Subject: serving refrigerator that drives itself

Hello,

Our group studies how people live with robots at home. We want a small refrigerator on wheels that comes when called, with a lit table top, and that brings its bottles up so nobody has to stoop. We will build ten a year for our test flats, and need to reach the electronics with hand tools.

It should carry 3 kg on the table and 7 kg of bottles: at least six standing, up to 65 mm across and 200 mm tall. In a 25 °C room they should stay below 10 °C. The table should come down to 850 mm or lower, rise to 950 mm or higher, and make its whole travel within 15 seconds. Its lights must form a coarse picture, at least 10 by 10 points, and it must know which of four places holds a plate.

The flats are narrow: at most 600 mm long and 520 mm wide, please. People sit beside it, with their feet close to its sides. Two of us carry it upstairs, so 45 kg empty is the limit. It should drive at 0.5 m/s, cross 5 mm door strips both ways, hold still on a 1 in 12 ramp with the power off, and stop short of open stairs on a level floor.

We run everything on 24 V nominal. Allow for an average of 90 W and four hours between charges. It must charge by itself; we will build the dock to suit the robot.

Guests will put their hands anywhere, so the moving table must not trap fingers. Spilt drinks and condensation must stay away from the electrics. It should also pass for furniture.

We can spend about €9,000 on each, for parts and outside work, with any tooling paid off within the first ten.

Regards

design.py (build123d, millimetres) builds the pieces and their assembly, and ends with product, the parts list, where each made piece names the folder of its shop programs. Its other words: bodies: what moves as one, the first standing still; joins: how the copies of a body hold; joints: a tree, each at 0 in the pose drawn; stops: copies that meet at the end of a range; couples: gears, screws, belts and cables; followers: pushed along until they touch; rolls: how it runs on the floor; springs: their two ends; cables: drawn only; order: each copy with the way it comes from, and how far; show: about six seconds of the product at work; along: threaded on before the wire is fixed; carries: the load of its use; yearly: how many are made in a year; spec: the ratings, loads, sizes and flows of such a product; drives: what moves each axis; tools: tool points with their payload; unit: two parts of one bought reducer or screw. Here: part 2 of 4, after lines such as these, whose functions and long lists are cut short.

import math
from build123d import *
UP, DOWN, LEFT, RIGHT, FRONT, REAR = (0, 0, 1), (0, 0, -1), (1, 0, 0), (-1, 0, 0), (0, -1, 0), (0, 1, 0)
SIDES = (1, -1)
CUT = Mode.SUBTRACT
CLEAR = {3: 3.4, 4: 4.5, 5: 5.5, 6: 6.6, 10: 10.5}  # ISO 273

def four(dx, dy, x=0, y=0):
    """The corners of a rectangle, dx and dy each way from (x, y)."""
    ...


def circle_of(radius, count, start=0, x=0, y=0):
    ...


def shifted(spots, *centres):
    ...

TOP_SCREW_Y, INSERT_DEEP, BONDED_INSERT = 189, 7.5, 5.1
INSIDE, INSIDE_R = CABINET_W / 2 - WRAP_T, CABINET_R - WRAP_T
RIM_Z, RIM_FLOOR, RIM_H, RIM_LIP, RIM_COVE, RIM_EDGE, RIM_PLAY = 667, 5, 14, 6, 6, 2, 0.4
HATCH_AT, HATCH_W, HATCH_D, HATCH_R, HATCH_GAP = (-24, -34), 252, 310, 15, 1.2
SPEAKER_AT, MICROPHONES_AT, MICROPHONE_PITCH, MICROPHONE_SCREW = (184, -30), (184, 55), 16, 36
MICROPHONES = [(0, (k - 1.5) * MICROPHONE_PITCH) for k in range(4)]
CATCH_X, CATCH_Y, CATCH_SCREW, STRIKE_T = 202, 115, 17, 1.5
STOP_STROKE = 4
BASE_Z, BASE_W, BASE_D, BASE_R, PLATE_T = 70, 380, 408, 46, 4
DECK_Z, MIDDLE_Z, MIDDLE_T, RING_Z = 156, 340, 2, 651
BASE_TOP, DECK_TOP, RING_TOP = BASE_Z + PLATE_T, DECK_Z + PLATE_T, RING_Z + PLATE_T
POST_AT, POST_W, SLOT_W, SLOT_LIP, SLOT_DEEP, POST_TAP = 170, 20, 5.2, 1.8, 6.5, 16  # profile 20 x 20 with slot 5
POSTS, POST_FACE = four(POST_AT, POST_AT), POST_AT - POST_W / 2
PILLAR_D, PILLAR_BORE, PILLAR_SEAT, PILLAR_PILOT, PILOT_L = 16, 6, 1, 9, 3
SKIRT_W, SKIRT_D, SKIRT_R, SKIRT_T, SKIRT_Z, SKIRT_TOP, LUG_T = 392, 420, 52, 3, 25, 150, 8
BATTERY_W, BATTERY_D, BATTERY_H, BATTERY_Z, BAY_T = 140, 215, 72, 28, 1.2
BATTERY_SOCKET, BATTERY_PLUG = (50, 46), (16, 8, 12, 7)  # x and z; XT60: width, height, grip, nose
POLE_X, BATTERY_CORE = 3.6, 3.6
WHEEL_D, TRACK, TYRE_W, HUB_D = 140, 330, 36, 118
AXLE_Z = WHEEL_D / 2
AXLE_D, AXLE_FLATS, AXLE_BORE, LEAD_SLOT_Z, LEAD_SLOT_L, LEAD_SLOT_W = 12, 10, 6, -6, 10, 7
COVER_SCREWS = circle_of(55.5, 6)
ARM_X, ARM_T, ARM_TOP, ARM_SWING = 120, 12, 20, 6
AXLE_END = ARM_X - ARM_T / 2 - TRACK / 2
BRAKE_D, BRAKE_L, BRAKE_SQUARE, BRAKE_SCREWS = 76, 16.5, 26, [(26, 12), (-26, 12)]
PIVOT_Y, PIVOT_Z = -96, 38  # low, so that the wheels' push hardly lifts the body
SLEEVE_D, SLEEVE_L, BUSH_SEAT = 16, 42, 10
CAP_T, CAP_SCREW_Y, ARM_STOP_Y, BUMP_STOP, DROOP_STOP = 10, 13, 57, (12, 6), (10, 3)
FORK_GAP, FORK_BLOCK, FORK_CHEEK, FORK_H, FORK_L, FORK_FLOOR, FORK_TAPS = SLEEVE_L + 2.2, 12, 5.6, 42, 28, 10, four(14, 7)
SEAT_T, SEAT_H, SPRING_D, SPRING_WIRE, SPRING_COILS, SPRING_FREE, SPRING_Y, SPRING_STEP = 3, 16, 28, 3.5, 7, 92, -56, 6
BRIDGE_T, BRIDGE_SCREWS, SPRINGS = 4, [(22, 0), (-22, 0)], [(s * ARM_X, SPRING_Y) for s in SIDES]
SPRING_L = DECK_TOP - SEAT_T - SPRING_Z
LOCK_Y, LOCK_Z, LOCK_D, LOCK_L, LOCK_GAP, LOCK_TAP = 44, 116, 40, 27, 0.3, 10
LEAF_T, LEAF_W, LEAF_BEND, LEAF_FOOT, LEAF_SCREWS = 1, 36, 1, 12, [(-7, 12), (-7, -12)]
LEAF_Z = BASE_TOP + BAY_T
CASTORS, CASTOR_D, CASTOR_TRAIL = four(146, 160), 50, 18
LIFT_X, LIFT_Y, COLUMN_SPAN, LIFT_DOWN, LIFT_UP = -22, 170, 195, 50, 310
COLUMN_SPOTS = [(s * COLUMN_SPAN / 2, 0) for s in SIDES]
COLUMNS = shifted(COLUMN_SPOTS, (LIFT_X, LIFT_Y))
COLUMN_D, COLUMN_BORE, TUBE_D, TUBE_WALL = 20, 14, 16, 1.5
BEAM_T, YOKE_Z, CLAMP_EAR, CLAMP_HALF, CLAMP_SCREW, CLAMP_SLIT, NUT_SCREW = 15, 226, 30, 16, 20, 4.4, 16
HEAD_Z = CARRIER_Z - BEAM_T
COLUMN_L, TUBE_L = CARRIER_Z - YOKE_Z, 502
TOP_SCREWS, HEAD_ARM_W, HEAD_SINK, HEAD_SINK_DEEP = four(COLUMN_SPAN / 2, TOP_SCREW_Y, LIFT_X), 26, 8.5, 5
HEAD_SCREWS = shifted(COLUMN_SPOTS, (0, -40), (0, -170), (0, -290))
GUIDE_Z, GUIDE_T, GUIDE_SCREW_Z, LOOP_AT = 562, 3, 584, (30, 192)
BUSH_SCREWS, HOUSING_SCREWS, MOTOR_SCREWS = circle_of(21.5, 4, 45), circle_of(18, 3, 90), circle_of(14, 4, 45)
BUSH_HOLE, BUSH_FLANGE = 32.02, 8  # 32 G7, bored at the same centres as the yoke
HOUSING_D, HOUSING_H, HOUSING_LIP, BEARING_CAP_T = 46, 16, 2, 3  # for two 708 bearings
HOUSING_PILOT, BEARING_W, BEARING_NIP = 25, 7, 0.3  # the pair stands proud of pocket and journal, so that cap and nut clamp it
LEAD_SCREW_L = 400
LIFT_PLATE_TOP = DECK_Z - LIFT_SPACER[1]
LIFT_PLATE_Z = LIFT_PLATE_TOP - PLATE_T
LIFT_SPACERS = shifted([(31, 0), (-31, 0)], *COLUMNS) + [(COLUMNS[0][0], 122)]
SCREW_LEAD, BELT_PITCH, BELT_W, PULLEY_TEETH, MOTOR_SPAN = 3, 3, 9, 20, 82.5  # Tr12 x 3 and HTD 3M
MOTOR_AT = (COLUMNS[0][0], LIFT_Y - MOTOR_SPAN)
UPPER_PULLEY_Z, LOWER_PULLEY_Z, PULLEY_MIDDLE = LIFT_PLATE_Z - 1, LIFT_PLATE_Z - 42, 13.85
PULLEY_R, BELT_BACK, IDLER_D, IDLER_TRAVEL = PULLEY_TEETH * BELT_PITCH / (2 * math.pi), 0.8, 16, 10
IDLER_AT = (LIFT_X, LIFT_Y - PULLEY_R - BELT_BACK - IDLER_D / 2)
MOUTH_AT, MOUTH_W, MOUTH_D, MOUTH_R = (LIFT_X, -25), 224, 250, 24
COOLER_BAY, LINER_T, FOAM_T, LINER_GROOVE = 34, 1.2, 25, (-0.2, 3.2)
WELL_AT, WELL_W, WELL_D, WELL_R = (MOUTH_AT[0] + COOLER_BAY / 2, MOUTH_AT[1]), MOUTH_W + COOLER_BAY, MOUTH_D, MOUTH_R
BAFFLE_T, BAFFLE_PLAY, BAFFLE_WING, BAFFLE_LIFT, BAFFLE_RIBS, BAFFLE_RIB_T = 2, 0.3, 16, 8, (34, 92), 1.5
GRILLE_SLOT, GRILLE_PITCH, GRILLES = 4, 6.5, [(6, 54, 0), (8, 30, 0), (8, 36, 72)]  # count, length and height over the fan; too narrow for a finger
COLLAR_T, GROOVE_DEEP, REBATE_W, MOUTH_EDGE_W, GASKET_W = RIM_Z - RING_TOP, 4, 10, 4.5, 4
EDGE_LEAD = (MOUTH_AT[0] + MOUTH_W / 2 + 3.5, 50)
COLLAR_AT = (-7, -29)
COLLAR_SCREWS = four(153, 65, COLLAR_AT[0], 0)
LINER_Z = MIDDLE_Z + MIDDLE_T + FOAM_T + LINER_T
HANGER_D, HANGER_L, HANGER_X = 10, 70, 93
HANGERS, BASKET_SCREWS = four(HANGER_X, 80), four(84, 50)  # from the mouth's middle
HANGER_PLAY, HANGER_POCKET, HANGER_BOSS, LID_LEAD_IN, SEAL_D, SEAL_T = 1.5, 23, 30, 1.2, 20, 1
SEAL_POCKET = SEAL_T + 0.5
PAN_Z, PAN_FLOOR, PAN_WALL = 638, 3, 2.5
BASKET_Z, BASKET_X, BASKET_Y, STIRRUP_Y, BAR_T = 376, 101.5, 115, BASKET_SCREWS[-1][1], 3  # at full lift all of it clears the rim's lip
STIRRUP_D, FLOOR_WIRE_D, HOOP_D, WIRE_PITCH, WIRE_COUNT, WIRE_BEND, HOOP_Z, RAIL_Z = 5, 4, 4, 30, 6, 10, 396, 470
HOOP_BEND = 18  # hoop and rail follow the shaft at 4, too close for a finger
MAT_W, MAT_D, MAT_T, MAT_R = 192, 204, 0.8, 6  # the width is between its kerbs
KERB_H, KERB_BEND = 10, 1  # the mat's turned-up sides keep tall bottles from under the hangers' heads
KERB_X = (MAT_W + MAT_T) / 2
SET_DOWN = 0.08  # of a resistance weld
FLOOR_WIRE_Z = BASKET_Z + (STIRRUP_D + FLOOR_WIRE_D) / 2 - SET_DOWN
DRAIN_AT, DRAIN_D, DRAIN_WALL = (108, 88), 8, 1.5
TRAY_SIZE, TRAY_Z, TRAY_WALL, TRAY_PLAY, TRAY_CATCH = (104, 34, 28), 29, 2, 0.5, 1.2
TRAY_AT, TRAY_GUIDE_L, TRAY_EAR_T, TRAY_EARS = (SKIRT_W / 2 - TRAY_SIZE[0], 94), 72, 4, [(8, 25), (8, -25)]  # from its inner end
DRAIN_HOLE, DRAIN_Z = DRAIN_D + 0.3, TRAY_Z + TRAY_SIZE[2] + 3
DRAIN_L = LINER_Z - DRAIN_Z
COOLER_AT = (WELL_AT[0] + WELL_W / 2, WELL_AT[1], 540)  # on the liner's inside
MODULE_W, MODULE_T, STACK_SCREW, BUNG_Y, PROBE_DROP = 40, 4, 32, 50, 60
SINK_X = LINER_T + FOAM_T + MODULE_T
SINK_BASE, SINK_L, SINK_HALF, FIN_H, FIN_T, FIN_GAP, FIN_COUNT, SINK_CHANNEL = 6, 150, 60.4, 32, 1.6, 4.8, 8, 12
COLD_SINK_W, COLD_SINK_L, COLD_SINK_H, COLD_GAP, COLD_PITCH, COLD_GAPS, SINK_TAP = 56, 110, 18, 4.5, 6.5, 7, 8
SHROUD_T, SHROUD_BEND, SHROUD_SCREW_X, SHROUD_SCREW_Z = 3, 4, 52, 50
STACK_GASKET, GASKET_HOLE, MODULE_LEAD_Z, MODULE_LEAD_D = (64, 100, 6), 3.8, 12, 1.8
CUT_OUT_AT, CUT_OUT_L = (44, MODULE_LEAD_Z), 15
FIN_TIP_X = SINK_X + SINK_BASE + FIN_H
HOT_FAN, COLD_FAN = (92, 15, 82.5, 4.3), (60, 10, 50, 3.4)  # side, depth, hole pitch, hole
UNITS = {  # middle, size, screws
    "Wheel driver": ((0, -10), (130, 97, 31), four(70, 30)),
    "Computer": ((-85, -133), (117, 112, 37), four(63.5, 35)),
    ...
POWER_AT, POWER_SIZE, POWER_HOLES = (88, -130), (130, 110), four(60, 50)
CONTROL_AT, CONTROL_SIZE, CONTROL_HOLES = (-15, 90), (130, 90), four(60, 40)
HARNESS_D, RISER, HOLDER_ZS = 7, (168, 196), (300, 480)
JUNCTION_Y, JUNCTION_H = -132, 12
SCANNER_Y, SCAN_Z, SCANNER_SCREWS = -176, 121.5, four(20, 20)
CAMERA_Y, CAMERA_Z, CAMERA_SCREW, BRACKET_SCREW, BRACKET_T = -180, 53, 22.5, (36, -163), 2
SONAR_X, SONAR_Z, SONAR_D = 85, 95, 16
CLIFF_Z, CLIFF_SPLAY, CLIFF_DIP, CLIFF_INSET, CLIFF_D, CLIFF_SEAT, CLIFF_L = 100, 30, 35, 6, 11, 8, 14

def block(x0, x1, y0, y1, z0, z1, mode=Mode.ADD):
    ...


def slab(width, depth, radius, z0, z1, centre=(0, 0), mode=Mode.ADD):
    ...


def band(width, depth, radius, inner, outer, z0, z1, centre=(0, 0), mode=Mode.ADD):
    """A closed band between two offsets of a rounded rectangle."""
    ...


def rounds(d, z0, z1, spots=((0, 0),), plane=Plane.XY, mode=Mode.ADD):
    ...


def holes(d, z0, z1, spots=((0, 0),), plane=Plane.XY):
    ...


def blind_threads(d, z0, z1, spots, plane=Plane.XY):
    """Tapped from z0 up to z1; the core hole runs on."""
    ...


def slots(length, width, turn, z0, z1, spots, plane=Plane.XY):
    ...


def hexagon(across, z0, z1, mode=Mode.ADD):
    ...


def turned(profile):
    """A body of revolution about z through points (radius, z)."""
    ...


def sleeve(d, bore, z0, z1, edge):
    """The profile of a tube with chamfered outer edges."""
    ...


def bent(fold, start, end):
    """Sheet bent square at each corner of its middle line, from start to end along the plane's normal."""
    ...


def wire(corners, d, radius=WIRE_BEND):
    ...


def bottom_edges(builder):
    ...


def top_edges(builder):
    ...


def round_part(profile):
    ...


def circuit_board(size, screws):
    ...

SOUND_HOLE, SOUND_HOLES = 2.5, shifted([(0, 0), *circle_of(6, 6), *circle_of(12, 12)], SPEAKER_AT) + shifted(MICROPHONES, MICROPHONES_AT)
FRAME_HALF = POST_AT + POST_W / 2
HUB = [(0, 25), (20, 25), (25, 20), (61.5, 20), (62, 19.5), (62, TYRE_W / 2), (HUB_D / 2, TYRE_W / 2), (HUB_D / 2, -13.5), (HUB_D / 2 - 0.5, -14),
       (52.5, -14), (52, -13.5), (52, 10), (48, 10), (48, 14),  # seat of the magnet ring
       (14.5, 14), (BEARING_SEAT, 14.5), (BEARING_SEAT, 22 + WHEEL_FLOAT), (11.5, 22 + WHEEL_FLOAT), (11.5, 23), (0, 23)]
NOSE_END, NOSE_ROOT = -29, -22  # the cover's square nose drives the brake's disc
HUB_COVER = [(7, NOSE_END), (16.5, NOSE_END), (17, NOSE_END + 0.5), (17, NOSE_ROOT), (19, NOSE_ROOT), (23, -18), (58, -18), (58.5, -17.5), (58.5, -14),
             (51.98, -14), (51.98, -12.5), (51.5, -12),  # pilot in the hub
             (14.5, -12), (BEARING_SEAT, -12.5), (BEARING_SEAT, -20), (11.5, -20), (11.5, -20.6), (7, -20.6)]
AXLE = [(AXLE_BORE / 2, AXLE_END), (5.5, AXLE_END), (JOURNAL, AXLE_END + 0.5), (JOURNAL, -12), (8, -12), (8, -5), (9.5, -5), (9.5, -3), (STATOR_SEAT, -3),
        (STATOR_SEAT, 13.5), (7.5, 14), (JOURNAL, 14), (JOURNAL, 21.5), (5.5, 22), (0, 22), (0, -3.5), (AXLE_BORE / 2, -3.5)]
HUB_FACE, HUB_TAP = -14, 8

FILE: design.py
def make_hub():
    with BuildPart() as hub:
        turned(HUB)
        blind_threads(3, HUB_FACE, HUB_FACE + HUB_TAP, COVER_SCREWS)
    return hub.part


def make_hub_cover():
    with BuildPart() as cover:
        turned(HUB_COVER)
        with BuildSketch(Plane.XY.offset(NOSE_END)):
            Circle(BRAKE_SQUARE)
            Rectangle(BRAKE_SQUARE, BRAKE_SQUARE, mode=CUT)
        extrude(amount=NOSE_ROOT - NOSE_END, mode=CUT)
        holes(CLEAR[3], -TYRE_W / 2, HUB_FACE, COVER_SCREWS)
    return cover.part


def make_axle():
    with BuildPart() as axle:
        turned(AXLE)
        for s in SIDES:  # the flats take the motor's torque into the arm
            block(-AXLE_D, AXLE_D, s * AXLE_FLATS / 2, s * AXLE_D, AXLE_END, AXLE_END + ARM_T, CUT)
        slots(LEAD_SLOT_L, LEAD_SLOT_W, 90, -AXLE_D, 0, [(0, LEAD_SLOT_Z)], Plane.XZ)  # the cores leave the bore
    return axle.part


def make_lead_sleeve():
    """Lines the axle's slot, so that the cores do not lie on steel."""
    with BuildPart() as liner:
        with BuildSketch(Plane.XZ.offset(-AXLE_BORE / 2)):
            with Locations((0, LEAD_SLOT_Z)):
                SlotOverall(LEAD_SLOT_L - 0.04, LEAD_SLOT_W - 0.04, rotation=90)
                SlotOverall(LEAD_SLOT_L - 1, LEAD_SLOT_W - 1, rotation=90, mode=CUT)
        extrude(amount=-4)
    return liner.part


BRAKE_Z = AXLE_END + ARM_T


def make_brake():
    """Coil, springs, armature and counter plate as one, centred on the axle. It also keeps hair from the bearing."""
    r, bore = BRAKE_D / 2, AXLE_D / 2 + 0.05
    with BuildPart() as brake:
        turned([(bore, 0), (r - 0.5, 0), (r, 0.5), (r, BRAKE_L), (19, BRAKE_L), (19, BRAKE_L - 2), (33, BRAKE_L - 2), (33, 11), (19, 11), (19, 9), (bore + 0.5, 9), (bore, 8.5)])
        holes(4, 0, 7, BRAKE_SCREWS)
    return brake.part


def make_brake_disc():
    with BuildPart() as disc:
        with BuildSketch(Plane.XY.offset(11.1)):
            Circle(32)
            Rectangle(BRAKE_SQUARE + 0.2, BRAKE_SQUARE + 0.2, mode=CUT)
        extrude(amount=3.3)
    return disc.part


def make_tyre():
    with BuildPart() as tyre:
        rounds(WHEEL_D, -TYRE_W / 2, TYRE_W / 2)
        fillet(tyre.edges().filter_by(GeomType.CIRCLE), 5)
        holes(HUB_D + 0.04, -TYRE_W / 2, TYRE_W / 2)
    return tyre.part


def make_stator():
    with BuildPart() as stator:
        with BuildSketch(Plane.XY.offset(-9)):  # laminations with 27 teeth
            Circle(45.5)
            with PolarLocations(45, 27):
                Rectangle(4, 2, mode=CUT)
            Circle(28, mode=CUT)
        extrude(amount=18)
        turned(sleeve(84, 62, -11.2, 11.2, 1.5))  # winding
        turned([(8, -2.5), (8.5, -3), (13, -3), (13, -2), (29, -2), (29, 2), (13, 2), (13, 11), (8, 11)])  # spider
    return stator.part


def make_magnet_ring():
    with BuildPart() as ring:
        turned(sleeve(103.94, 92, -10, 10, 0.5))
        with PolarLocations(46, 30):  # gaps between the 30 magnets
            Box(5, 1, 20, mode=CUT)
    return ring.part


def make_encoder_reader():
    with BuildPart() as reader:
        turned(sleeve(54, 28, -9.8, -8.2, 0.2))
        rounds(5, -8.2, -2, circle_of(21, 3))
    return reader.part


def make_encoder_ring():
    return round_part(sleeve(46, 36, -12, -10.5, 0.2))


def bearing_ring(bore, outside, width, outer):
    """One ring of a ball bearing on z = 0; seals and balls go with the outer one."""
    b, o = bore / 2, outside / 2
    land, seal = b + 0.3 * (o - b), b + 0.7 * (o - b)
    if outer:
        return round_part([(land + 0.05, 0.4), (seal, 0.4), (seal, 0), (o - 0.3, 0), (o, 0.3), (o, width - 0.3), (o - 0.3, width), (seal, width), (seal, width - 0.4), (land + 0.05, width - 0.4)])
    return round_part([(b, 0.3), (b + 0.3, 0), (land, 0), (land, width), (b + 0.3, width), (b, width - 0.3)])


# ================================================================ suspension
SEAT_PILOT, ARM_BOSS, JAW_T = 7, 13, 10
SEAT_NOSE, SLEEVE_FIT = SPRING_D / 2 - SPRING_WIRE - 0.5, (SLEEVE_D + 0.04) / 2
SPRING_SEAT = [(0, -3.5), (3.1, -3.5), ((SEAT_PILOT + 0.04) / 2, -3), ((SEAT_PILOT + 0.04) / 2, 0), (SPRING_D / 2, 0), (SPRING_D / 2, SEAT_T),
               (SEAT_NOSE, SEAT_T), (SEAT_NOSE, 6), (8, SEAT_H), (0, SEAT_H)]
PIVOT_SLEEVE = [(BUSH_SEAT / 2, -SLEEVE_L / 2), (8.5, -SLEEVE_L / 2), (9, 0.5 - SLEEVE_L / 2), (9, -ARM_T / 2), (SLEEVE_FIT, -ARM_T / 2), (SLEEVE_FIT, ARM_T / 2),
                (7.7, ARM_T / 2 + 1), (7.7, SLEEVE_L / 2 - 0.3), (7.4, SLEEVE_L / 2), (BUSH_SEAT / 2, SLEEVE_L / 2)]


def jaw_height(side, stop, plate_z):
    """The height over the axle of the jaw that meets a rubber stop on the base plate after the arm's swing. side: 1 above the plate, -1 below."""
    (d, high), swing = stop, math.radians(ARM_SWING)
    return round(PIVOT_Z - AXLE_Z + side * (ARM_STOP_Y + 0.42 * d - PIVOT_Y) * math.sin(swing) + (plate_z + side * high - PIVOT_Z) * math.cos(swing), 1)


def make_arm():
    """The origin lies on the axle. Its tail has a jaw to each side of the base plate, and a vane for the lock's magnet."""
    rise, under, tip = PIVOT_Z - AXLE_Z, 1 - AXLE_FLATS / 2, ARM_STOP_Y + 12
    upper, lower = jaw_height(1, DROOP_STOP, BASE_TOP), jaw_height(-1, BUMP_STOP, BASE_Z)
    vane_y, vane_top, corner = LOCK_Y - LOCK_D / 2 - 3, LOCK_Z + LOCK_D / 2 + 2 - AXLE_Z, 13
    with BuildPart() as arm:
        with BuildSketch(Plane.YZ) as outline:
            Polygon((PIVOT_Y, rise - ARM_BOSS), (-86, rise - ARM_BOSS), (-58, -16), (-24, under), (28, under), (28, lower - JAW_T), (tip, lower - JAW_T), (tip, lower),
                    (40, lower), (40, upper), (tip, upper), (tip, vane_top - corner), (tip - corner, vane_top), (vane_y + corner, vane_top), (vane_y, vane_top - corner),
                    (vane_y, ARM_TOP), (-32, ARM_TOP), (SPRING_Y + 17, SPRING_STEP), (SPRING_Y - 14, SPRING_STEP), (-84, rise + ARM_BOSS), (PIVOT_Y, rise + ARM_BOSS), align=None)
            fillet(outline.vertices().filter_by(lambda v: v.X > PIVOT_Y + 1), 3)
            with Locations((PIVOT_Y, rise)):
                Circle(ARM_BOSS)
            with Locations((0, -AXLE_FLATS / 2)):
                RectangleRounded(AXLE_D + 0.2, 2 * AXLE_FLATS, 1.6, mode=CUT)
        extrude(amount=ARM_T / 2, both=True)
        holes(SLEEVE_D, -ARM_T / 2, ARM_T / 2, [(PIVOT_Y, rise)], Plane.YZ)
        holes(CLEAR[4], -ARM_T / 2, ARM_T / 2, BRAKE_SCREWS, Plane.YZ)
        holes(5, under, ARM_TOP, [(0, s * CAP_SCREW_Y) for s in SIDES])
        holes(SEAT_PILOT, rise, SPRING_STEP, [(0, SPRING_Y)])
    return arm.part


def make_pivot_sleeve():
    """Pressed into the arm up to its shoulder, it sets the two bushes wide apart. The bore is H7 for flanged bushes 8 x 10."""
    return round_part(PIVOT_SLEEVE)


def make_axle_cap():
    with BuildPart() as cap:
        slab(ARM_T, 2 * CAP_SCREW_Y + 14, 2, 0, CAP_T)
        holes(CLEAR[5], 0, CAP_T, [(0, s * CAP_SCREW_Y) for s in SIDES])
    return cap.part


def make_pivot_fork():
    """It hangs under the base plate. The origin lies on the plate, over the middle of the pivot."""
    half, pivot = FORK_GAP / 2, [(0, BASE_Z - PIVOT_Z)]
    with BuildPart() as fork:
        block(-half - FORK_BLOCK, half + FORK_CHEEK, -FORK_L / 2, FORK_L / 2, 0, FORK_H)
        fillet(fork.edges().filter_by(Axis.Z), 2)
        block(-half, half, -FORK_L, FORK_L, FORK_FLOOR, FORK_H, CUT)
        holes(8, half, half + FORK_CHEEK, pivot, Plane.YZ)  # H7 for shoulder screw ISO 7379
        holes(6, -half - FORK_BLOCK, -half, pivot, Plane.YZ)
        holes(5, 0, FORK_FLOOR, FORK_TAPS)
    return fork.part


def make_spring_seat():
    return round_part(SPRING_SEAT)


def make_spring_bridge():
    """It holds the upper seat over the deck's hole, through which the spring goes in once the frame is bolted up."""
    with BuildPart() as bridge:
        slab(2 * BRIDGE_SCREWS[0][0] + 14, SPRING_D + 2, 7, 0, BRIDGE_T)
        holes(SEAT_PILOT, 0, BRIDGE_T)
        holes(CLEAR[4], 0, BRIDGE_T, BRIDGE_SCREWS)
    return bridge.part


def make_spring():
    with BuildPart() as spring:
        rounds(SPRING_D, 0, SPRING_L)
        holes(SPRING_D - 2 * SPRING_WIRE, 0, SPRING_L)
    return spring.part


LOCK_LEAF = (Plane.XZ, [(-LEAF_FOOT, LEAF_T / 2), (-LEAF_T / 2, LEAF_T / 2), (-LEAF_T / 2, LOCK_Z - LEAF_Z + 8)], LEAF_T, LEAF_BEND)


def make_lock_leaf():
    """Stiff along the arm's swing, it bends to let the magnet close its gap. Its slots set that gap."""
    with BuildPart() as leaf:
        bent(LOCK_LEAF, -LEAF_W / 2, LEAF_W / 2)
        slots(CLEAR[4] + 1, CLEAR[4], 0, 0, LEAF_T, LEAF_SCREWS)
        holes(CLEAR[5], -LEAF_T, 0, [(0, LOCK_Z - LEAF_Z)], Plane.YZ)
    return leaf.part


def make_lock_magnet():
    """A steel pot with its back on z = 0. The potted coil lies sunk between the poles."""
    with BuildPart() as magnet:
        turned([(0, 0), (LOCK_D / 2 - 0.5, 0), (LOCK_D / 2, 0.5), (LOCK_D / 2, LOCK_L), (17, LOCK_L), (17, LOCK_L - 0.5), (9, LOCK_L - 0.5), (9, LOCK_L), (0, LOCK_L)])
        holes(5, 0, LOCK_TAP)
    return magnet.part


CASTOR_AXLE = [(CASTOR_TRAIL, CASTOR_D / 2 - BASE_Z)]


def make_castor_head():
    return round_part([(0, 20), (4, 20), (5, 19), (5, 0), (16.5, 0), (18, -1.5), (18, -4), (6, -4), (6, -6.4), (8.5, -6.4), (8.5, -8.4), (0, -8.4)])


def make_castor_fork():
    (y, z), = CASTOR_AXLE
    with BuildPart() as fork:
        rounds(36, -6.2, -4.2)
        with BuildSketch(Plane.YZ.offset(11), Plane.YZ.offset(-13)):
            Polygon((12, -4.2), (-12, -4.2), (y - 6, z - 5), (y + 7, z + 3), align=None)
            with Locations((y, z)):
                Circle(8)
        extrude(amount=2, dir=LEFT)
        rounds(6, -15, 15, CASTOR_AXLE, Plane.YZ)
        holes(12.2, -6.2, -4.2)
    return fork.part


def make_castor_wheel():
    r = CASTOR_D / 2
    half = [(3.1, 10.8), (7, 10.8), (7, 4.5), (18.5, 4.5), (18.5, 9), (r, 9)]
    with BuildPart() as wheel:
        turned(half + [(x, -z) for x, z in half[::-1]])
        fillet(wheel.edges().filter_by(GeomType.CIRCLE).group_by(SortBy.RADIUS)[-1], 3.6)
    return wheel.part


# ================================================================ lift
def split_clamps():
    """Bores for both columns, each slit to the end of its beam and drawn shut by a screw M6 from the rear."""
    screws = [(s * (COLUMN_SPAN / 2 + CLAMP_SCREW), BEAM_T / 2) for s in SIDES]
    holes(COLUMN_D, 0, BEAM_T, COLUMN_SPOTS)
    for s in SIDES:
        block(s * COLUMN_SPAN / 2, s * COLUMN_SPAN, -CLAMP_SLIT / 2, CLAMP_SLIT / 2, 0, BEAM_T, CUT)
    holes(CLEAR[6], -CLAMP_HALF, 0, screws, Plane.XZ)
    holes(6, 0, CLAMP_HALF, screws, Plane.XZ)


NUT_SCREWS = four(COLUMN_SPAN / 2, NUT_SCREW)
HEAD_HANGERS = shifted(HANGERS, (0, MOUTH_AT[1] - LIFT_Y))


def make_yoke():
    with BuildPart() as yoke:
        with BuildSketch() as outline:
            Rectangle(COLUMN_SPAN + 2 * CLAMP_EAR, 2 * CLAMP_HALF)
            with Locations(*COLUMN_SPOTS):
                Rectangle(18, 2 * NUT_SCREW + 12)
            fillet(outline.vertices(), 2.5)
        extrude(amount=BEAM_T)
        split_clamps()
        holes(4, 0, BEAM_T, NUT_SCREWS)
        holes(TUBE_D + 0.1, 0, BEAM_T)
        holes(5, -CLAMP_HALF, 0, [(0, BEAM_T / 2)], Plane.XZ)  # the cable tube's set screw
    return yoke.part


def make_head():
    """Two arms reach forward from the columns; they carry the top and the basket's hangers."""
    reach, top_screws = LIFT_Y + TOP_SCREW_Y + 7, shifted(TOP_SCREWS, (-LIFT_X, -LIFT_Y))
    with BuildPart() as head:
        with BuildSketch() as outline:
            with Locations((0, TOP_SCREW_Y - LIFT_Y)):
                Rectangle(COLUMN_SPAN + 18, 14)
            for s in SIDES:
                with Locations((s * (COLUMN_SPAN + CLAMP_EAR - 18) / 2, 0)):
                    Rectangle(CLAMP_EAR + 18, 2 * CLAMP_HALF)
                with Locations((s * COLUMN_SPAN / 2, -reach / 2)):
                    Rectangle(HEAD_ARM_W, reach)
            fillet(outline.vertices(), 2.5)
        extrude(amount=BEAM_T)
        split_clamps()
        holes(4, 0, BEAM_T, HEAD_SCREWS)
        holes(8, 0, BEAM_T, HEAD_HANGERS)
        holes(CLEAR[4], 0, BEAM_T, top_screws)
        holes(HEAD_SINK, 0, HEAD_SINK_DEEP, top_screws)
    return head.part


COLUMN = sleeve(COLUMN_D, COLUMN_BORE, 0, COLUMN_L, 1)  # hollow shaft, sold hardened, hard-chromed and then ground to 20 h6
HOUSING_TOP, HOUSING_SPIGOT = HOUSING_H - BEARING_NIP, (HOUSING_PILOT - 0.05) / 2
BEARING_HOUSING = [(9, -PILOT_L), (12, -PILOT_L), (HOUSING_SPIGOT, 0.5 - PILOT_L), (HOUSING_SPIGOT, 0), (HOUSING_D / 2 - 0.5, 0), (HOUSING_D / 2, 0.5),
                   (HOUSING_D / 2, HOUSING_TOP - 0.5), (HOUSING_D / 2 - 0.5, HOUSING_TOP),
                   (11.5, HOUSING_TOP), (11, HOUSING_TOP - 0.5), (11, HOUSING_LIP), (9, HOUSING_LIP)]  # 22 H7 for bearings 708


def make_lift_plate():
    """Carries both screws' bearings, the motor and the idler under the deck, so that the yoke comes right down."""
    with BuildPart() as plate:
        with BuildSketch() as outline:
            with Locations((LIFT_X, LIFT_Y - 1)):
                Rectangle(COLUMN_SPAN + 78, 52)
            with Locations((MOTOR_AT[0], MOTOR_AT[1] - 22)):
                Rectangle(44, MOTOR_SPAN, align=(Align.CENTER, Align.MIN))
            fillet(outline.vertices(), 5)
        extrude(amount=PLATE_T)
        holes(HOUSING_PILOT, 0, PLATE_T, COLUMNS)
        holes(4, 0, PLATE_T, shifted(HOUSING_SCREWS, *COLUMNS))
        holes(5, 0, PLATE_T, LIFT_SPACERS)
        slots(16, 14, 90, 0, PLATE_T, [MOTOR_AT])  # the motor slides to tighten its belt
        slots(5.4, CLEAR[3], 90, 0, PLATE_T, shifted(MOTOR_SCREWS, MOTOR_AT))
        slots(CLEAR[5] + IDLER_TRAVEL, CLEAR[5], 90, 0, PLATE_T, shifted([(0, IDLER_TRAVEL / 2)], IDLER_AT))  # the idler tightens the link belt
    return plate.part


IDLER_DROP, IDLER_HALF = LIFT_PLATE_Z - LOWER_PULLEY_Z - PULLEY_MIDDLE, BELT_W / 2 + 1


def make_idler_post():
    """The origin lies in the middle of its roller."""
    gap = IDLER_HALF + 0.1
    return round_part([(0, -gap - 2), (5, -gap - 2), (5, -gap), (3, -gap), (3, gap), (6, gap), (6, IDLER_DROP), (2.5, IDLER_DROP), (2.5, IDLER_DROP - 12), (0, IDLER_DROP - 12)])


def make_idler_roller():
    return round_part(sleeve(IDLER_D, 6.1, -IDLER_HALF, IDLER_HALF, 0.3))


def make_column():
    return round_part(COLUMN)


def make_cable_tube():
    with BuildPart() as tube:
        rounds(TUBE_D, 0, TUBE_L)
        holes(TUBE_D - 2 * TUBE_WALL, 0, TUBE_L)
    return tube.part


def make_bearing_housing():
    with BuildPart() as housing:
        turned(BEARING_HOUSING)
        holes(CLEAR[4], 0, HOUSING_H, HOUSING_SCREWS)
    return housing.part


def make_bearing_cap():
    with BuildPart() as cap:
        rounds(HOUSING_D, 0, BEARING_CAP_T)
        holes(18, 0, BEARING_CAP_T)
        holes(CLEAR[4], 0, BEARING_CAP_T, HOUSING_SCREWS)
    return cap.part


GUIDE_PLATE = (Plane.YZ, [(136, GUIDE_T / 2), (POST_FACE - GUIDE_T / 2, GUIDE_T / 2), (POST_FACE - GUIDE_T / 2, 32)], GUIDE_T, 4)


def make_guide_plate():
    """Holds the lower ball bushes. The load presses its two tabs against the rear posts."""
    with BuildPart() as plate:
        bent(GUIDE_PLATE, -FRAME_HALF, FRAME_HALF)
        slab(312, 40, 1.9, 0, 40, (0, POST_AT), CUT)  # leaves the tabs, with a relief beside each
        slab(304, 64, 6, 0, GUIDE_T, (0, LIFT_Y + 3))
        holes(BUSH_HOLE, 0, GUIDE_T, COLUMNS)
        holes(TUBE_D + 2, 0, GUIDE_T, [(LIFT_X, LIFT_Y)])
        holes(12, 0, GUIDE_T, [LOOP_AT])
        slots(30, HARNESS_D + 0.5, 90, 0, GUIDE_T, shifted([(0, 12)], LOOP_AT))  # the harness is laid in from the edge
        holes(5, 0, GUIDE_T, shifted(BUSH_SCREWS, *COLUMNS))
        holes(CLEAR[5], -POST_FACE, 0, [(s * POST_AT, GUIDE_SCREW_Z - GUIDE_Z) for s in SIDES], Plane.XZ)
    return plate.part


def make_ball_bush():
    with BuildPart() as bush:
        turned([(10.02, -BUSH_FLANGE), (27, -BUSH_FLANGE), (27, 0), (16, 0), (16, 33), (15, 34), (10.02, 34)])
        holes(CLEAR[5], -BUSH_FLANGE, 0, BUSH_SCREWS)
        holes(9, -BUSH_FLANGE, -2.9, BUSH_SCREWS)
    return bush.part


SCREW_JOURNAL = 2 * BEARING_W - 2 * BEARING_NIP


def make_lead_screw():
    """Its plain collar stands on the bearings at z = 0; above it the thread starts from a relief. Below: journal 8, thread M8 x 1, pulley seat 6 with a flat."""
    end = LOWER_PULLEY_Z - LIFT_PLATE_TOP - HOUSING_H
    with BuildPart() as screw:
        turned([(0, end), (2.6, end), (3, end + 0.4), (3, -20), (4, -20), (4, -SCREW_JOURNAL), (3.25, -SCREW_JOURNAL), (3.25, 1.5 - SCREW_JOURNAL), (4, 1.5 - SCREW_JOURNAL),
                (4, 0), (6, 0), (6, 3), (4.2, 3), (4.2, 5), (6, 6), (6, LEAD_SCREW_L - 1), (5, LEAD_SCREW_L), (0, LEAD_SCREW_L)])
        block(2.5, 4, -3, 3, end, -21, CUT)
    return screw.part


def make_lead_nut():
    with BuildPart() as nut:
        turned([(6.1, 0), (22, 0), (22, -8), (11, -8), (11, -30), (6.1, -30)])
        holes(CLEAR[4], -8, 0, [(0, s * NUT_SCREW) for s in SIDES])
    return nut.part


def make_lift_motor():
    """Gearbox, motor and encoder cap stand on z = 0; the shaft points down."""
    with BuildPart() as motor:
        turned([(3.1, -2.5), (6.5, -2.5), (6.5, 0), (18, 0), (18, 33), (17, 33), (17, 34), (17.9, 34), (17.9, 90), (16, 90), (16, 104), (0, 104), (0, 7), (3.1, 7)])
        block(-20, -14, -7.5, 7.5, 94, 100)  # six-way socket
        holes(3, 0, 7, MOTOR_SCREWS)
    return motor.part


def make_lift_motor_shaft():
    with BuildPart() as shaft:
        turned(sleeve(6, 0, -20, 6.9, 0.4))
        block(2.5, 4, -3, 3, -20, -5, CUT)
    return shaft.part


def make_pulley():
    with BuildSketch() as groove:
        Polygon((0.3, 1), (-1.28, 0.92), (-1.28, -0.92), (0.3, -1), align=None)
        fillet(groove.vertices().sort_by(Axis.X)[:2], 0.88)
    with BuildPart() as pulley:
        rounds(14, 0, 7.5)
        rounds(23, 7.5, 8.7)
        with BuildSketch(Plane.XY.offset(8.7)):
            Circle(9.17)
            with PolarLocations(9.17, PULLEY_TEETH):
                add(groove.sketch, mode=CUT)
        extrude(amount=10.3)
        rounds(23, 19, 20.2)
        holes(6, 0, 20.2)
        holes(3, 0, 7, [(0, 3.75)], Plane.YZ)
    return pulley.part


def make_belt(span):
    """An endless toothed belt round two equal pulleys, at x = 0 and x = span."""
    r = PULLEY_R
    half = span + math.pi * r

    def point(s, depth):
        side, s = (1, s) if s < half else (-1, s - half)
        turn = max(s - span, 0) / r
        return span / 2 + side * (min(s, span) - span / 2 + (r - depth) * math.sin(turn)), side * (r - depth) * math.cos(turn)

    tooth = [(-0.95, 0.38), (-0.45, 1.45), (0.45, 1.45), (0.95, 0.38)]
    inside = [point((k + 0.5) * BELT_PITCH + along, depth) for k in range(round(2 * half / BELT_PITCH)) for along, depth in tooth]
    with BuildPart() as belt:
        with BuildSketch():
            with Locations((span / 2, 0)):
                SlotCenterToCenter(span, 2 * (r + BELT_BACK))
            Polygon(*inside[::-1], align=None, mode=CUT)
        extrude(amount=BELT_W / 2, both=True)
    return belt.part


def make_lift_buffer():
    return round_part(sleeve(20, 8, 0, YOKE_Z - LIFT_DOWN - DECK_TOP, 1))


def make_upper_buffer():
    return round_part(sleeve(32, COLUMN_D + 1, 0, GUIDE_Z - BUSH_FLANGE - YOKE_Z - BEAM_T - LIFT_UP, 0.5))


# ================================================================ cold well, lid and basket
def closed_shell(offset, t):
    """A shell at that offset round the well, with its seam in the middle of the rear."""
    x, y = (WELL_W + t) / 2 + offset, (WELL_D + t) / 2 + offset
    return Plane.XY, [(-0.1, y), (-x, y), (-x, -y), (x, -y), (x, y), (0.1, y)], t, WELL_R + offset


LINER = closed_shell(0, LINER_T)
JACKET = closed_shell(LINER_T, FOAM_T)
BUNG_D, BUNG_NOSE = 20, 9
DRAIN_IN_WELL = shifted([DRAIN_AT], (-WELL_AT[0], -WELL_AT[1]))


def make_liner():
    z = COOLER_AT[2] - LINER_Z
    with BuildPart() as liner:
        bent(LINER, 0, RING_TOP + GROOVE_DEEP - LINER_Z)
        holes(CLEAR[5], 0, WELL_W, [(0, z + s * STACK_SCREW) for s in SIDES], Plane.YZ)
        holes(BUNG_NOSE, 0, WELL_W, [(BUNG_Y - WELL_AT[1], z)], Plane.YZ)
    return liner.part


def make_liner_floor():
    with BuildPart() as floor:
        slab(WELL_W + 2 * LINER_T, WELL_D + 2 * LINER_T, WELL_R + LINER_T, 0, LINER_T)
        holes(DRAIN_HOLE, 0, LINER_T, DRAIN_IN_WELL)
    return floor.part


def make_jacket():
    z = COOLER_AT[2] - LINER_Z
    with BuildPart() as jacket:
        bent(JACKET, -LINER_T, RING_Z - LINER_Z)
        with BuildSketch(Plane.YZ):
            with Locations((0, z)):
                Rectangle(MODULE_W, MODULE_W)  # the spacer sits snugly in the foam
        extrude(amount=WELL_W, mode=CUT)
        holes(CLEAR[4], 0, WELL_W, [(0, z + s * STACK_SCREW) for s in SIDES], Plane.YZ)
        holes(BUNG_D, 0, WELL_W, [(BUNG_Y - WELL_AT[1], z)], Plane.YZ)
    return jacket.part


def make_floor_insulation():
    more = LINER_T + FOAM_T
    with BuildPart() as foam:
        slab(WELL_W + 2 * more, WELL_D + 2 * more, WELL_R + more, 0, FOAM_T)
        holes(DRAIN_HOLE, 0, FOAM_T, DRAIN_IN_WELL)
    return foam.part


def make_drain():
    """Leads condensate from the well's floor past all the electrics to the tray in the plinth."""
    with BuildPart() as drain:
        rounds(DRAIN_D, 0, DRAIN_L)
        holes(DRAIN_D - 2 * DRAIN_WALL, 0, DRAIN_L)
    return drain.part


def make_collar():
    """The thermal break between liner and frame. The lid shuts on it."""
    with BuildPart() as collar:
        slab(326, 334, 50, 0, COLLAR_T, COLLAR_AT)
        slab(MOUTH_W, MOUTH_D, MOUTH_R, 0, COLLAR_T, MOUTH_AT, CUT)
        slab(MOUTH_W + 2 * REBATE_W, MOUTH_D + 2 * REBATE_W, MOUTH_R + REBATE_W, COLLAR_T - GROOVE_DEEP, COLLAR_T, MOUTH_AT, CUT)  # safety edge and gasket
        holes(3, 0, COLLAR_T, [EDGE_LEAD])
        band(WELL_W, WELL_D, WELL_R, *LINER_GROOVE, 0, GROOVE_DEEP, WELL_AT, CUT)  # the liner's edge and its sealant
        band(MOUTH_W, MOUTH_D, MOUTH_R, -1, BAFFLE_T + BAFFLE_PLAY, 0, GROOVE_DEEP, MOUTH_AT, CUT)  # backs the baffle's edge
        holes(CLEAR[4], 0, COLLAR_T, COLLAR_SCREWS)
    return collar.part


def make_gasket():
    """Drawn free: the lid's own weight squeezes it by 1."""
    with BuildPart() as gasket:
        band(MOUTH_W, MOUTH_D, MOUTH_R, REBATE_W - 1 - GASKET_W, REBATE_W - 1, 0, GROOVE_DEEP + 1)
        fillet(gasket.faces().sort_by(Axis.Z)[-1].edges(), 1.6)
    return gasket.part


def make_mouth_edge():
    """A finger that the lid presses on the mouth's edge opens its contacts. The shut lid stays clear of it."""
    with BuildPart() as edge:
        band(MOUTH_W, MOUTH_D, MOUTH_R, 0, MOUTH_EDGE_W, 0, GROOVE_DEEP - 0.3)
        fillet(edge.faces().sort_by(Axis.Z)[-1].edges(), 1.5)
    return edge.part


def make_lid_cover():
    with BuildPart() as cover:
        slab(HATCH_W, HATCH_D, HATCH_R, 0, RIM_FLOOR, HATCH_AT)
        chamfer(bottom_edges(cover), LID_LEAD_IN)
        holes(HANGER_D + 2 * HANGER_PLAY + 2, 0, RIM_FLOOR, shifted(HANGERS, MOUTH_AT))
    return cover.part

def make_lid_pan():
    height, less = RIM_Z - PAN_Z, 2 + PAN_WALL
    with BuildPart() as pan:
        slab(MOUTH_W - 4, MOUTH_D - 4, MOUTH_R - 2, 0, height)
        chamfer(bottom_edges(pan), 1.5)  # leads the lid into the mouth
        slab(MOUTH_W - 2 * less, MOUTH_D - 2 * less, MOUTH_R - less, PAN_FLOOR, height, mode=CUT)
        rounds(HANGER_BOSS, PAN_FLOOR, height, HANGERS)
        rounds(14, PAN_FLOOR, 11, BASKET_SCREWS)
        holes(HANGER_D + 2 * HANGER_PLAY, 0, height, HANGERS)
        holes(HANGER_POCKET, 0, HEAD_Z - HANGER_L - PAN_Z, HANGERS)
        holes(SEAL_D + 3 * HANGER_PLAY, height - SEAL_POCKET, height, HANGERS)
        holes(5, 0, INSERT_DEEP, BASKET_SCREWS)  # for heat-set inserts M4
    return pan.part


def make_hanger_seal():
    """Floats in its pocket under the lid's cover, and closes the gap round a hanger."""
    return make_ring(SEAL_D, HANGER_D + 0.5, 0, SEAL_T)


def make_lid_insulation():
    with BuildPart() as foam:
        slab(2 * HANGER_X - HANGER_BOSS - 4, MOUTH_D - 11, 5, 0, FOAM_T)
        slab(MOUTH_W - 11, 2 * STIRRUP_Y - 16, 5, 0, FOAM_T)
    return foam.part


STIRRUP = [(-BASKET_X, 0, PAN_Z - BASKET_Z - 0.4), (-BASKET_X, 0, 0), (BASKET_X, 0, 0), (BASKET_X, 0, PAN_Z - BASKET_Z - 0.4)]
FLOOR_WIRE_H = HOOP_Z + 3 - FLOOR_WIRE_Z
FLOOR_WIRE = [(0, -BASKET_Y, FLOOR_WIRE_H), (0, -BASKET_Y, 0), (0, BASKET_Y, 0), (0, BASKET_Y, FLOOR_WIRE_H)]
HOOP_X, HOOP_Y = BASKET_X + (STIRRUP_D + HOOP_D) / 2 - SET_DOWN, BASKET_Y + (FLOOR_WIRE_D + HOOP_D) / 2
HOOP = [(-0.7, HOOP_Y, 0), (-HOOP_X, HOOP_Y, 0), (-HOOP_X, -HOOP_Y, 0), (HOOP_X, -HOOP_Y, 0), (HOOP_X, HOOP_Y, 0), (0.7, HOOP_Y, 0)]
GUARD_RAIL = [(-HOOP_X, -STIRRUP_Y - 6, 0), (-HOOP_X, HOOP_Y, 0), (HOOP_X, HOOP_Y, 0), (HOOP_X, -STIRRUP_Y - 6, 0)]


def make_stirrup():
    with BuildPart() as stirrup:
        wire(STIRRUP, STIRRUP_D)
    return stirrup.part


def make_floor_wire():
    with BuildPart() as floor_wire:
        wire(FLOOR_WIRE, FLOOR_WIRE_D)
    return floor_wire.part


def make_hoop():
    with BuildPart() as hoop:
        wire(HOOP, HOOP_D, HOOP_BEND)
    return hoop.part


def make_guard_rail():
    """Open at the front, where bottles to 235 tall pass upright between hoop and lid."""
    with BuildPart() as rail:
        wire(GUARD_RAIL, HOOP_D, HOOP_BEND)
    return rail.part


BASKET_MAT = (Plane.XZ, [(-KERB_X, KERB_H), (-KERB_X, MAT_T / 2), (KERB_X, MAT_T / 2), (KERB_X, KERB_H)], MAT_T, KERB_BEND)


def make_basket_mat():
    with BuildPart() as mat:
        bent(BASKET_MAT, -MAT_D / 2, MAT_D / 2)
        fillet(mat.edges().filter_by(Axis.X).group_by(Axis.Z)[-1], MAT_R)
        slots(160, 8, 90, 0, MAT_T, [(k * WIRE_PITCH, 0) for k in (-1, 0, 1)])  # air and drips pass
    return mat.part


def make_basket_bar():
    with BuildPart() as bar:
        slab(2 * BASKET_X + 16, 16, 3, 0, BAR_T)
        holes(STIRRUP_D + 0.2, 0, BAR_T, [(s * BASKET_X, 0) for s in SIDES])
        holes(CLEAR[4], 0, BAR_T, [(x, 0) for x, _ in BASKET_SCREWS[:2]])
    return bar.part


# ================================================================ cooler: the origin lies on the liner's inside, x points outward
STACK_SCREWS = [(0, s * STACK_SCREW) for s in SIDES]
COLD_FAN_SCREWS, HOT_FAN_SCREWS = four(COLD_FAN[2] / 2, COLD_FAN[2] / 2), four(HOT_FAN[2] / 2, HOT_FAN[2] / 2)
COLD_GAP_YS = [(k - (COLD_GAPS - 1) / 2) * COLD_PITCH for k in range(COLD_GAPS)]
SHROUD_SCREWS = [(SHROUD_SCREW_X, s * SHROUD_SCREW_Z) for s in SIDES]
SHROUD_X, SHROUD_Y = FIN_TIP_X + SHROUD_T / 2 + 0.5, SINK_HALF + SHROUD_T / 2
SHROUD = (Plane.XY, [(42, -SHROUD_Y), (SHROUD_X, -SHROUD_Y), (SHROUD_X, SHROUD_Y), (42, SHROUD_Y)], SHROUD_T, SHROUD_BEND)


def make_cold_sink():
    with BuildPart() as sink:
        block(-COLD_SINK_H, 0, -COLD_SINK_W / 2, COLD_SINK_W / 2, -COLD_SINK_L / 2, COLD_SINK_L / 2)
        for y in COLD_GAP_YS:
            block(-COLD_SINK_H, -SINK_BASE, y - COLD_GAP / 2, y + COLD_GAP / 2, -COLD_SINK_L, COLD_SINK_L, CUT)
        holes(4, -SINK_BASE, 0, STACK_SCREWS, Plane.YZ)
        blind_threads(3, -COLD_SINK_H, SINK_TAP - COLD_SINK_H, COLD_FAN_SCREWS, Plane.YZ)
    return sink.part


def make_baffle():
    """Walls the cooler off from the basket's shaft. Air enters by the grille before the fan, and leaves by the upper one and over the floor."""
    low, high = LINER_Z + BAFFLE_LIFT - COOLER_AT[2], RING_TOP + GROOVE_DEEP - BAFFLE_PLAY - COOLER_AT[2]
    face, back, fan, half = -COOLER_BAY, BAFFLE_T - COOLER_BAY, -COLD_SINK_H - COLD_FAN[1], MOUTH_D / 2 - BAFFLE_PLAY
    with BuildPart() as baffle:
        band(MOUTH_W, MOUTH_D, MOUTH_R, 0, BAFFLE_T, low, high, (face - MOUTH_W / 2, 0))
        block(face - BAFFLE_WING, 0, -half, half, low, high, Mode.INTERSECT)
        for y in [s * rib for s in SIDES for rib in BAFFLE_RIBS]:  # they bear on the liner
            block(back, -BAFFLE_PLAY, y - BAFFLE_RIB_T / 2, y + BAFFLE_RIB_T / 2, low, high - GROOVE_DEEP - 1)
        block(fan, 0, 0, BAFFLE_RIBS[0] + 2, -5, 5, CUT)  # the fan's leads
        rounds(10, back, fan, COLD_FAN_SCREWS, Plane.YZ)
        holes(CLEAR[3], back, fan, COLD_FAN_SCREWS, Plane.YZ)
        holes(6.2, face, back, COLD_FAN_SCREWS, Plane.YZ)  # the heads lie under the face
        for count, length, z in GRILLES:
            slots(length, GRILLE_SLOT, 90, face, back, [((k - (count - 1) / 2) * GRILLE_PITCH, z) for k in range(count)], Plane.YZ)
    return baffle.part


def make_stack_gasket():
    """Closed-cell sponge that keeps room air from the module and all that is cold behind it.

    Drawn free: the hot sink squeezes it by a third, which also shuts it on screws and leads.
    """
    width, height, t = STACK_GASKET
    with BuildPart() as gasket:
        slab(width, height, 6, 0, t)
        block(-MODULE_W / 2, MODULE_W / 2, -MODULE_W / 2, MODULE_W / 2, 0, t, CUT)
        holes(GASKET_HOLE, 0, t, STACK_SCREWS)
        holes(MODULE_LEAD_D, 0, width, [(s * MODULE_LEAD_Z, MODULE_T / 2) for s in SIDES], Plane.YZ)
    return gasket.part


def make_cold_spacer():
    with BuildPart() as spacer:
        block(0, FOAM_T, -MODULE_W / 2, MODULE_W / 2, -MODULE_W / 2, MODULE_W / 2)
    return spacer.part


def make_cooling_module():
    with BuildPart() as module:
        block(0, MODULE_T, -MODULE_W / 2, MODULE_W / 2, -MODULE_W / 2, MODULE_W / 2)
    return module.part


def make_cut_out():
    with BuildPart() as cut_out:
        block(-3.4, 0, -CUT_OUT_L / 2, CUT_OUT_L / 2, -3.5, 3.5)
    return cut_out.part


def make_hot_sink():
    with BuildPart() as sink:
        with BuildSketch():
            with Locations((SINK_X, 0)):
                Rectangle(SINK_BASE, 2 * SINK_HALF, align=(Align.MIN, Align.CENTER))
            with Locations(*[(SINK_X, s * ((SINK_CHANNEL + FIN_T) / 2 + k * (FIN_T + FIN_GAP))) for s in SIDES for k in range(FIN_COUNT)]):
                Rectangle(SINK_BASE + FIN_H, FIN_T, align=(Align.MIN, Align.CENTER))
            with Locations(*[(SINK_X, s * (SINK_HALF - FIN_T)) for s in SIDES]):  # the outer fins take the shroud's screws
                Rectangle(SINK_BASE + FIN_H - SHROUD_BEND, 2 * FIN_T, align=(Align.MIN, Align.CENTER))
        extrude(amount=SINK_L / 2, both=True)
        holes(6.5, SINK_X, SINK_X + SINK_BASE, STACK_SCREWS, Plane.YZ)
        for s in SIDES:
            holes(3, s * (SINK_HALF - 2 * FIN_T), s * SINK_HALF, SHROUD_SCREWS, Plane.XZ)
    return sink.part


def make_shroud():
    with BuildPart() as shroud:
        bent(SHROUD, -SINK_L / 2, SINK_L / 2)
        holes(HOT_FAN[0] - 6, FIN_TIP_X, FIN_TIP_X + 5, plane=Plane.YZ)
        holes(3, FIN_TIP_X, FIN_TIP_X + 5, HOT_FAN_SCREWS, Plane.YZ)
        holes(CLEAR[3], -SINK_L, SINK_L, SHROUD_SCREWS, Plane.XZ)
    return shroud.part


INSULATING_SLEEVE = [(2.1, -5.5), (3.15, -5.5), (3.15, 0), (5, 0), (5, 2), (2.1, 2)]


def make_insulating_sleeve():
    return round_part(INSULATING_SLEEVE)


def make_bung():
    """Its nose lines the hole in the liner; silicone fills the bore round the leads."""
    return round_part([(2.75, -LINER_T - 1), (4, -LINER_T - 1), (BUNG_NOSE / 2, -LINER_T), (BUNG_NOSE / 2, 0), (BUNG_D / 2, 0), (BUNG_D / 2, FOAM_T), (2.75, FOAM_T)])


def make_drip_tray():
    """A drawer in the plinth, lower than the deck with the electronics. Lifted over its catch, it pulls out without tools."""
    length, width, height = TRAY_SIZE
    with BuildPart() as tray:
        slab(length, width, 3, 0, height, (length / 2, 0))
        slab(length - 2 * TRAY_WALL, width - 2 * TRAY_WALL, 3, TRAY_WALL, height, (length / 2, 0), CUT)
        block(0, TRAY_WALL, -5, 5, height - 3, height, CUT)  # overflows to the floor
        with BuildSketch(Plane.XZ):
            with Locations((length - SKIRT_T - TRAY_PLAY, 0)):  # catch behind the skirt's sill
                Polygon((0, 0), (-8, 0), (-2, -TRAY_CATCH), (0, -TRAY_CATCH), align=None)
            with Locations((length, height)):  # grip
                Polygon((0, 0), (0, -2), (8, -2), (8, -8), (10, -8), (10, 0), align=None)
        extrude(amount=width / 2 - 4, both=True)
    return tray.part


def make_tray_guide():
    half, top = TRAY_SIZE[1] / 2 + TRAY_PLAY, BASE_Z - TRAY_Z
    with BuildPart() as guide:
        block(-TRAY_WALL - TRAY_PLAY, TRAY_GUIDE_L, -half - TRAY_WALL, half + TRAY_WALL, -TRAY_WALL, top)
        for ear in TRAY_EARS:
            slab(16, 14, 1, top - TRAY_EAR_T, top, ear)
        block(-TRAY_PLAY, TRAY_GUIDE_L, -half, half, 0, top, CUT)
        chamfer(guide.edges().group_by(Axis.X)[-1].filter_by(lambda edge: abs(edge.center().Y) < half + 0.1 and -0.1 < edge.center().Z < top - 1), 1)
        slots(20, 8, 90, -TRAY_WALL, 0, [(4, 0)])  # lets the overflow fall
        holes(CLEAR[3], top - TRAY_EAR_T, top, TRAY_EARS)
    return guide.part


def make_fan_frame(side, depth, pitch, hole):
    with BuildPart() as frame:
        slab(side, side, 4, 0, depth)
        holes(side - 4, 0, depth)
        holes(hole, 0, depth, four(pitch / 2, pitch / 2))
        with Locations((0, 0, depth - 1)):  # struts
            Box(side - 2, 4, 2)
            Box(4, side - 2, 2)
        rounds(0.4 * side, depth - 2, depth)
        rounds(2.9, 2, depth - 2)
    return frame.part


def make_fan_rotor(side, depth, *_):
    with BuildPart() as rotor:
        rounds(0.4 * side, 1, depth - 2.3)
        with Locations((0, 0, depth / 2 - 0.7)):
            with PolarLocations(0.3 * side, 7):
                Box(0.27 * side, 0.9 * depth, 0.8, rotation=(35, 0, 0))
        holes(3.1, 1.8, depth)
    return rotor.part


# ================================================================ electrics
def make_power_board():
    return circuit_board(POWER_SIZE, POWER_HOLES)


def make_control_board():
    return circuit_board(CONTROL_SIZE, CONTROL_HOLES)


def make_unit(name):
    """A boxed electronic unit with two mounting flanges, cooling ribs and a strip of sockets on top."""
    _, (width, depth, height), screws = UNITS[name]
    with BuildPart() as unit:
        slab(width + 20, depth - 6, 2, 0, 2)
        slab(width, depth, 4, 0, height - 4)
        with Locations((0, 0, height - 4)):
            with GridLocations(0, 6, 1, depth // 6 - 1):
                Box(width, 2.5, 5, mode=CUT)
        block(5 - width / 2, width / 2 - 5, -5, 5, height - 8, height)
        holes(CLEAR[3], 0, 2, screws)
    return unit.part


def make_battery():
    width, height, _, nose = BATTERY_PLUG
    with BuildPart() as battery:
        block(-BATTERY_W / 2, BATTERY_W / 2, -BATTERY_D / 2, BATTERY_D / 2, 0, BATTERY_H)
        fillet(battery.edges(), 3)
        with Locations((BATTERY_SOCKET[0], -BATTERY_D / 2, BATTERY_SOCKET[1] - BATTERY_Z)):  # flush socket XT60
            Box(width - 2, 2 * nose, height - 2, mode=CUT)
    return battery.part


def make_battery_plug():
    width, height, grip, nose = BATTERY_PLUG
    with BuildPart() as plug:
        slab(width, height, 1.5, 0, grip)
        block(1 - width / 2, width / 2 - 1, 0.98 - height / 2, height / 2 - 0.98, -nose, 0)  # its sprung contacts grip
        holes(BATTERY_CORE, -nose, grip, [(s * POLE_X, 0) for s in SIDES])
    return plug.part


def make_scanner():
    with BuildPart() as scanner:
        slab(50, 50, 4, 0, 35)
        turned([(0, 35), (23, 35), (20, 58), (21.5, 58), (21.5, 68), (19.5, 70), (0, 70)])
        holes(3, 0, 6, SCANNER_SCREWS)
    return scanner.part


def make_depth_camera():
    with BuildPart() as camera:
        with BuildSketch(Plane.XZ):
            SlotOverall(90, 25)
        extrude(amount=25)
        holes(9, 24, 25, [(x, 0) for x in (-32, -17, 4, 32)], Plane.XZ)  # lenses and projector
        holes(3, 0, 5, [(s * CAMERA_SCREW, 0) for s in SIDES], Plane.XZ)
    return camera.part


def make_sonar():
    """The lip of its rubber sleeve snaps in behind the skirt."""
    return round_part([(0, -18), (SONAR_D / 2 - 1, -18), (SONAR_D / 2, -17), (SONAR_D / 2, -6), (SONAR_D / 2 + 0.6, -SKIRT_T), (SONAR_D / 2, -SKIRT_T),
                       (SONAR_D / 2, 0), (10, 0), (9, 2), (6.5, 2), (6.5, 1.5), (0, 1.5)])


def make_range_sensor():
    """The lip of its rubber sleeve snaps in behind its seat."""
    r = CLIFF_D / 2
    return round_part([(0, -CLIFF_L), (r - 1, -CLIFF_L), (r, 1 - CLIFF_L), (r, -CLIFF_SEAT - 3), (r + 0.6, -CLIFF_SEAT), (r, -CLIFF_SEAT),
                       (r, 0), (r + 1.5, 0), (r + 1, 1.5), (r - 1.5, 1.5), (r - 1.5, 1), (0, 1)])


def make_junction():
    """Seven sensor leads and their common cable plug into its top."""
    with BuildPart() as junction:
        slab(66, 14, 2, 0, JUNCTION_H)
        holes(4.6, JUNCTION_H - 3, JUNCTION_H, [(x, 0) for x in (-29, -23, -17, 5, 11, 17, 23, 29)])
    return junction.part


def make_limit_switch():
    """The yoke's end passes 1.5 from its face. It is set along the post's slot."""
    with BuildPart() as switch:
        block(-9, 19, 0, 8, -8, 8)
        holes(CLEAR[5], -8, 0, plane=Plane.XZ)
        holes(10.5, -8, -3, plane=Plane.XZ)
    return switch.part


def make_panel_switch():
    """The body of a 22 mm panel device, with its contact block."""
    with BuildPart() as switch:
        turned([(0, 2), (9.1, 2), (9.1, 11), (13, 11), (14.75, 9), (14.75, 0), (11, 0), (11, -16), (0, -16)])
        slab(14, 14, 2, -44, -16)
    return switch.part


def make_stop_head():
    with BuildPart() as head:
        turned([(0, 2 + STOP_STROKE), (9, 2 + STOP_STROKE), (9, 20), (20, 22), (20, 33), (0, 33)])
        fillet(top_edges(head), 6)
    return head.part


def make_switch_knob():
    with BuildPart() as knob:
        rounds(18, 2.1, 11.1)
        rounds(23, 11.1, 14)
        slab(7, 23, 2, 14, 26)
    return knob.part


def make_reed_part():
    with BuildPart() as case:
        slab(8, 28, 1.5, 0, 12)
    return case.part


def make_catch():
    with BuildPart() as catch:
        block(-6, 6, -23, 23, -3, 0)
        block(-6, INSIDE - STRIKE_T - CATCH_X, -12, 12, -14, 0)
        holes(CLEAR[3], -3, 0, [(0, s * CATCH_SCREW) for s in SIDES])
    return catch.part


def make_speaker():
    return round_part([(0, -2), (8, -2.5), (17.4, -0.7), (17.4, 0), (20, 0), (20, -1.5), (16.3, -3.7), (8.5, -3.7), (8.5, -5.5), (0, -5.5)])


def make_microphones():
    with BuildPart() as array:
        slab(22, 2 * MICROPHONE_SCREW + 10, 2, 0, 4)
        rounds(8, 4, COLLAR_T, MICROPHONES)  # rubber boots up to the rim's ports
        holes(SOUND_HOLE, 6, COLLAR_T, MICROPHONES)
        holes(CLEAR[3], 0, 4, [(0, s * MICROPHONE_SCREW) for s in SIDES])
    return array.part


# ================================================================ standard parts
HEADS = {  # head diameter, head height, key
    "ISO4762": {3: (5.5, 3, 2.5), 4: (7, 4, 3), 5: (8.5, 5, 4), 6: (10, 6, 5)},
    "ISO7380": {3: (5.7, 1.65, 2), 4: (7.6, 2.2, 2.5), 5: (9.5, 2.75, 3)},
    "ISO10642": {4: (8.96, 2.48, 2.5)},
    "DIN653": {4: (16, 3.5, 0)},
    "ISO4026": {3: (3, 0, 1.5), 5: (5, 0, 2.5)},
}


def make_screw(standard, d, length):
    across, high, key = HEADS[standard][d]
    r, rim = d / 2, across / 2
    head = {
        "ISO4762": [(r, 0), (rim, 0), (rim, high - 0.4), (rim - 0.4, high)],
        "ISO7380": [(r, 0), (rim, 0), (rim, 0.2 * high), (0.8 * rim, 0.65 * high), (0.45 * rim, high)],
        "ISO10642": [(r, -high), (rim, 0)],
        "DIN653": [(r, 0), (rim, 0), (rim, high - 0.4), (rim - 0.4, high)],
        "ISO4026": [(r, 0)],
    }[standard]
    top = head[-1][1]
    with BuildPart() as screw:
        turned([(0, -length), (0.76 * r, -length), (r, 0.24 * r - length), *head, (0, top)])
        if key:
            hexagon(key, top - 0.4 * d, top, CUT)
    return screw.part


def make_shoulder_screw(d, length, thread, reach, head, high):
    """ISO 7379. The shoulder's end seats on z = 0."""
    r = (d - 0.03) / 2
    with BuildPart() as screw:
        turned([(0, -reach), (thread / 2 - 0.6, -reach), (thread / 2, 0.6 - reach), (thread / 2, 0), (r, 0), (r, length), (head / 2, length), (head / 2, length + high), (0, length + high)])
        hexagon(d / 2, length + 0.4 * high, length + high, CUT)
    return screw.part


def make_nut(d, across, high, collar=0):
    """collar: the height of a locking ring on top."""
    with BuildPart() as nut:
        hexagon(across, 0, high)
        if collar:
            turned([(0, high), (0.47 * across, high), (0.4 * across, high + collar), (0, high + collar)])
        holes(d, 0, high + collar)
    return nut.part
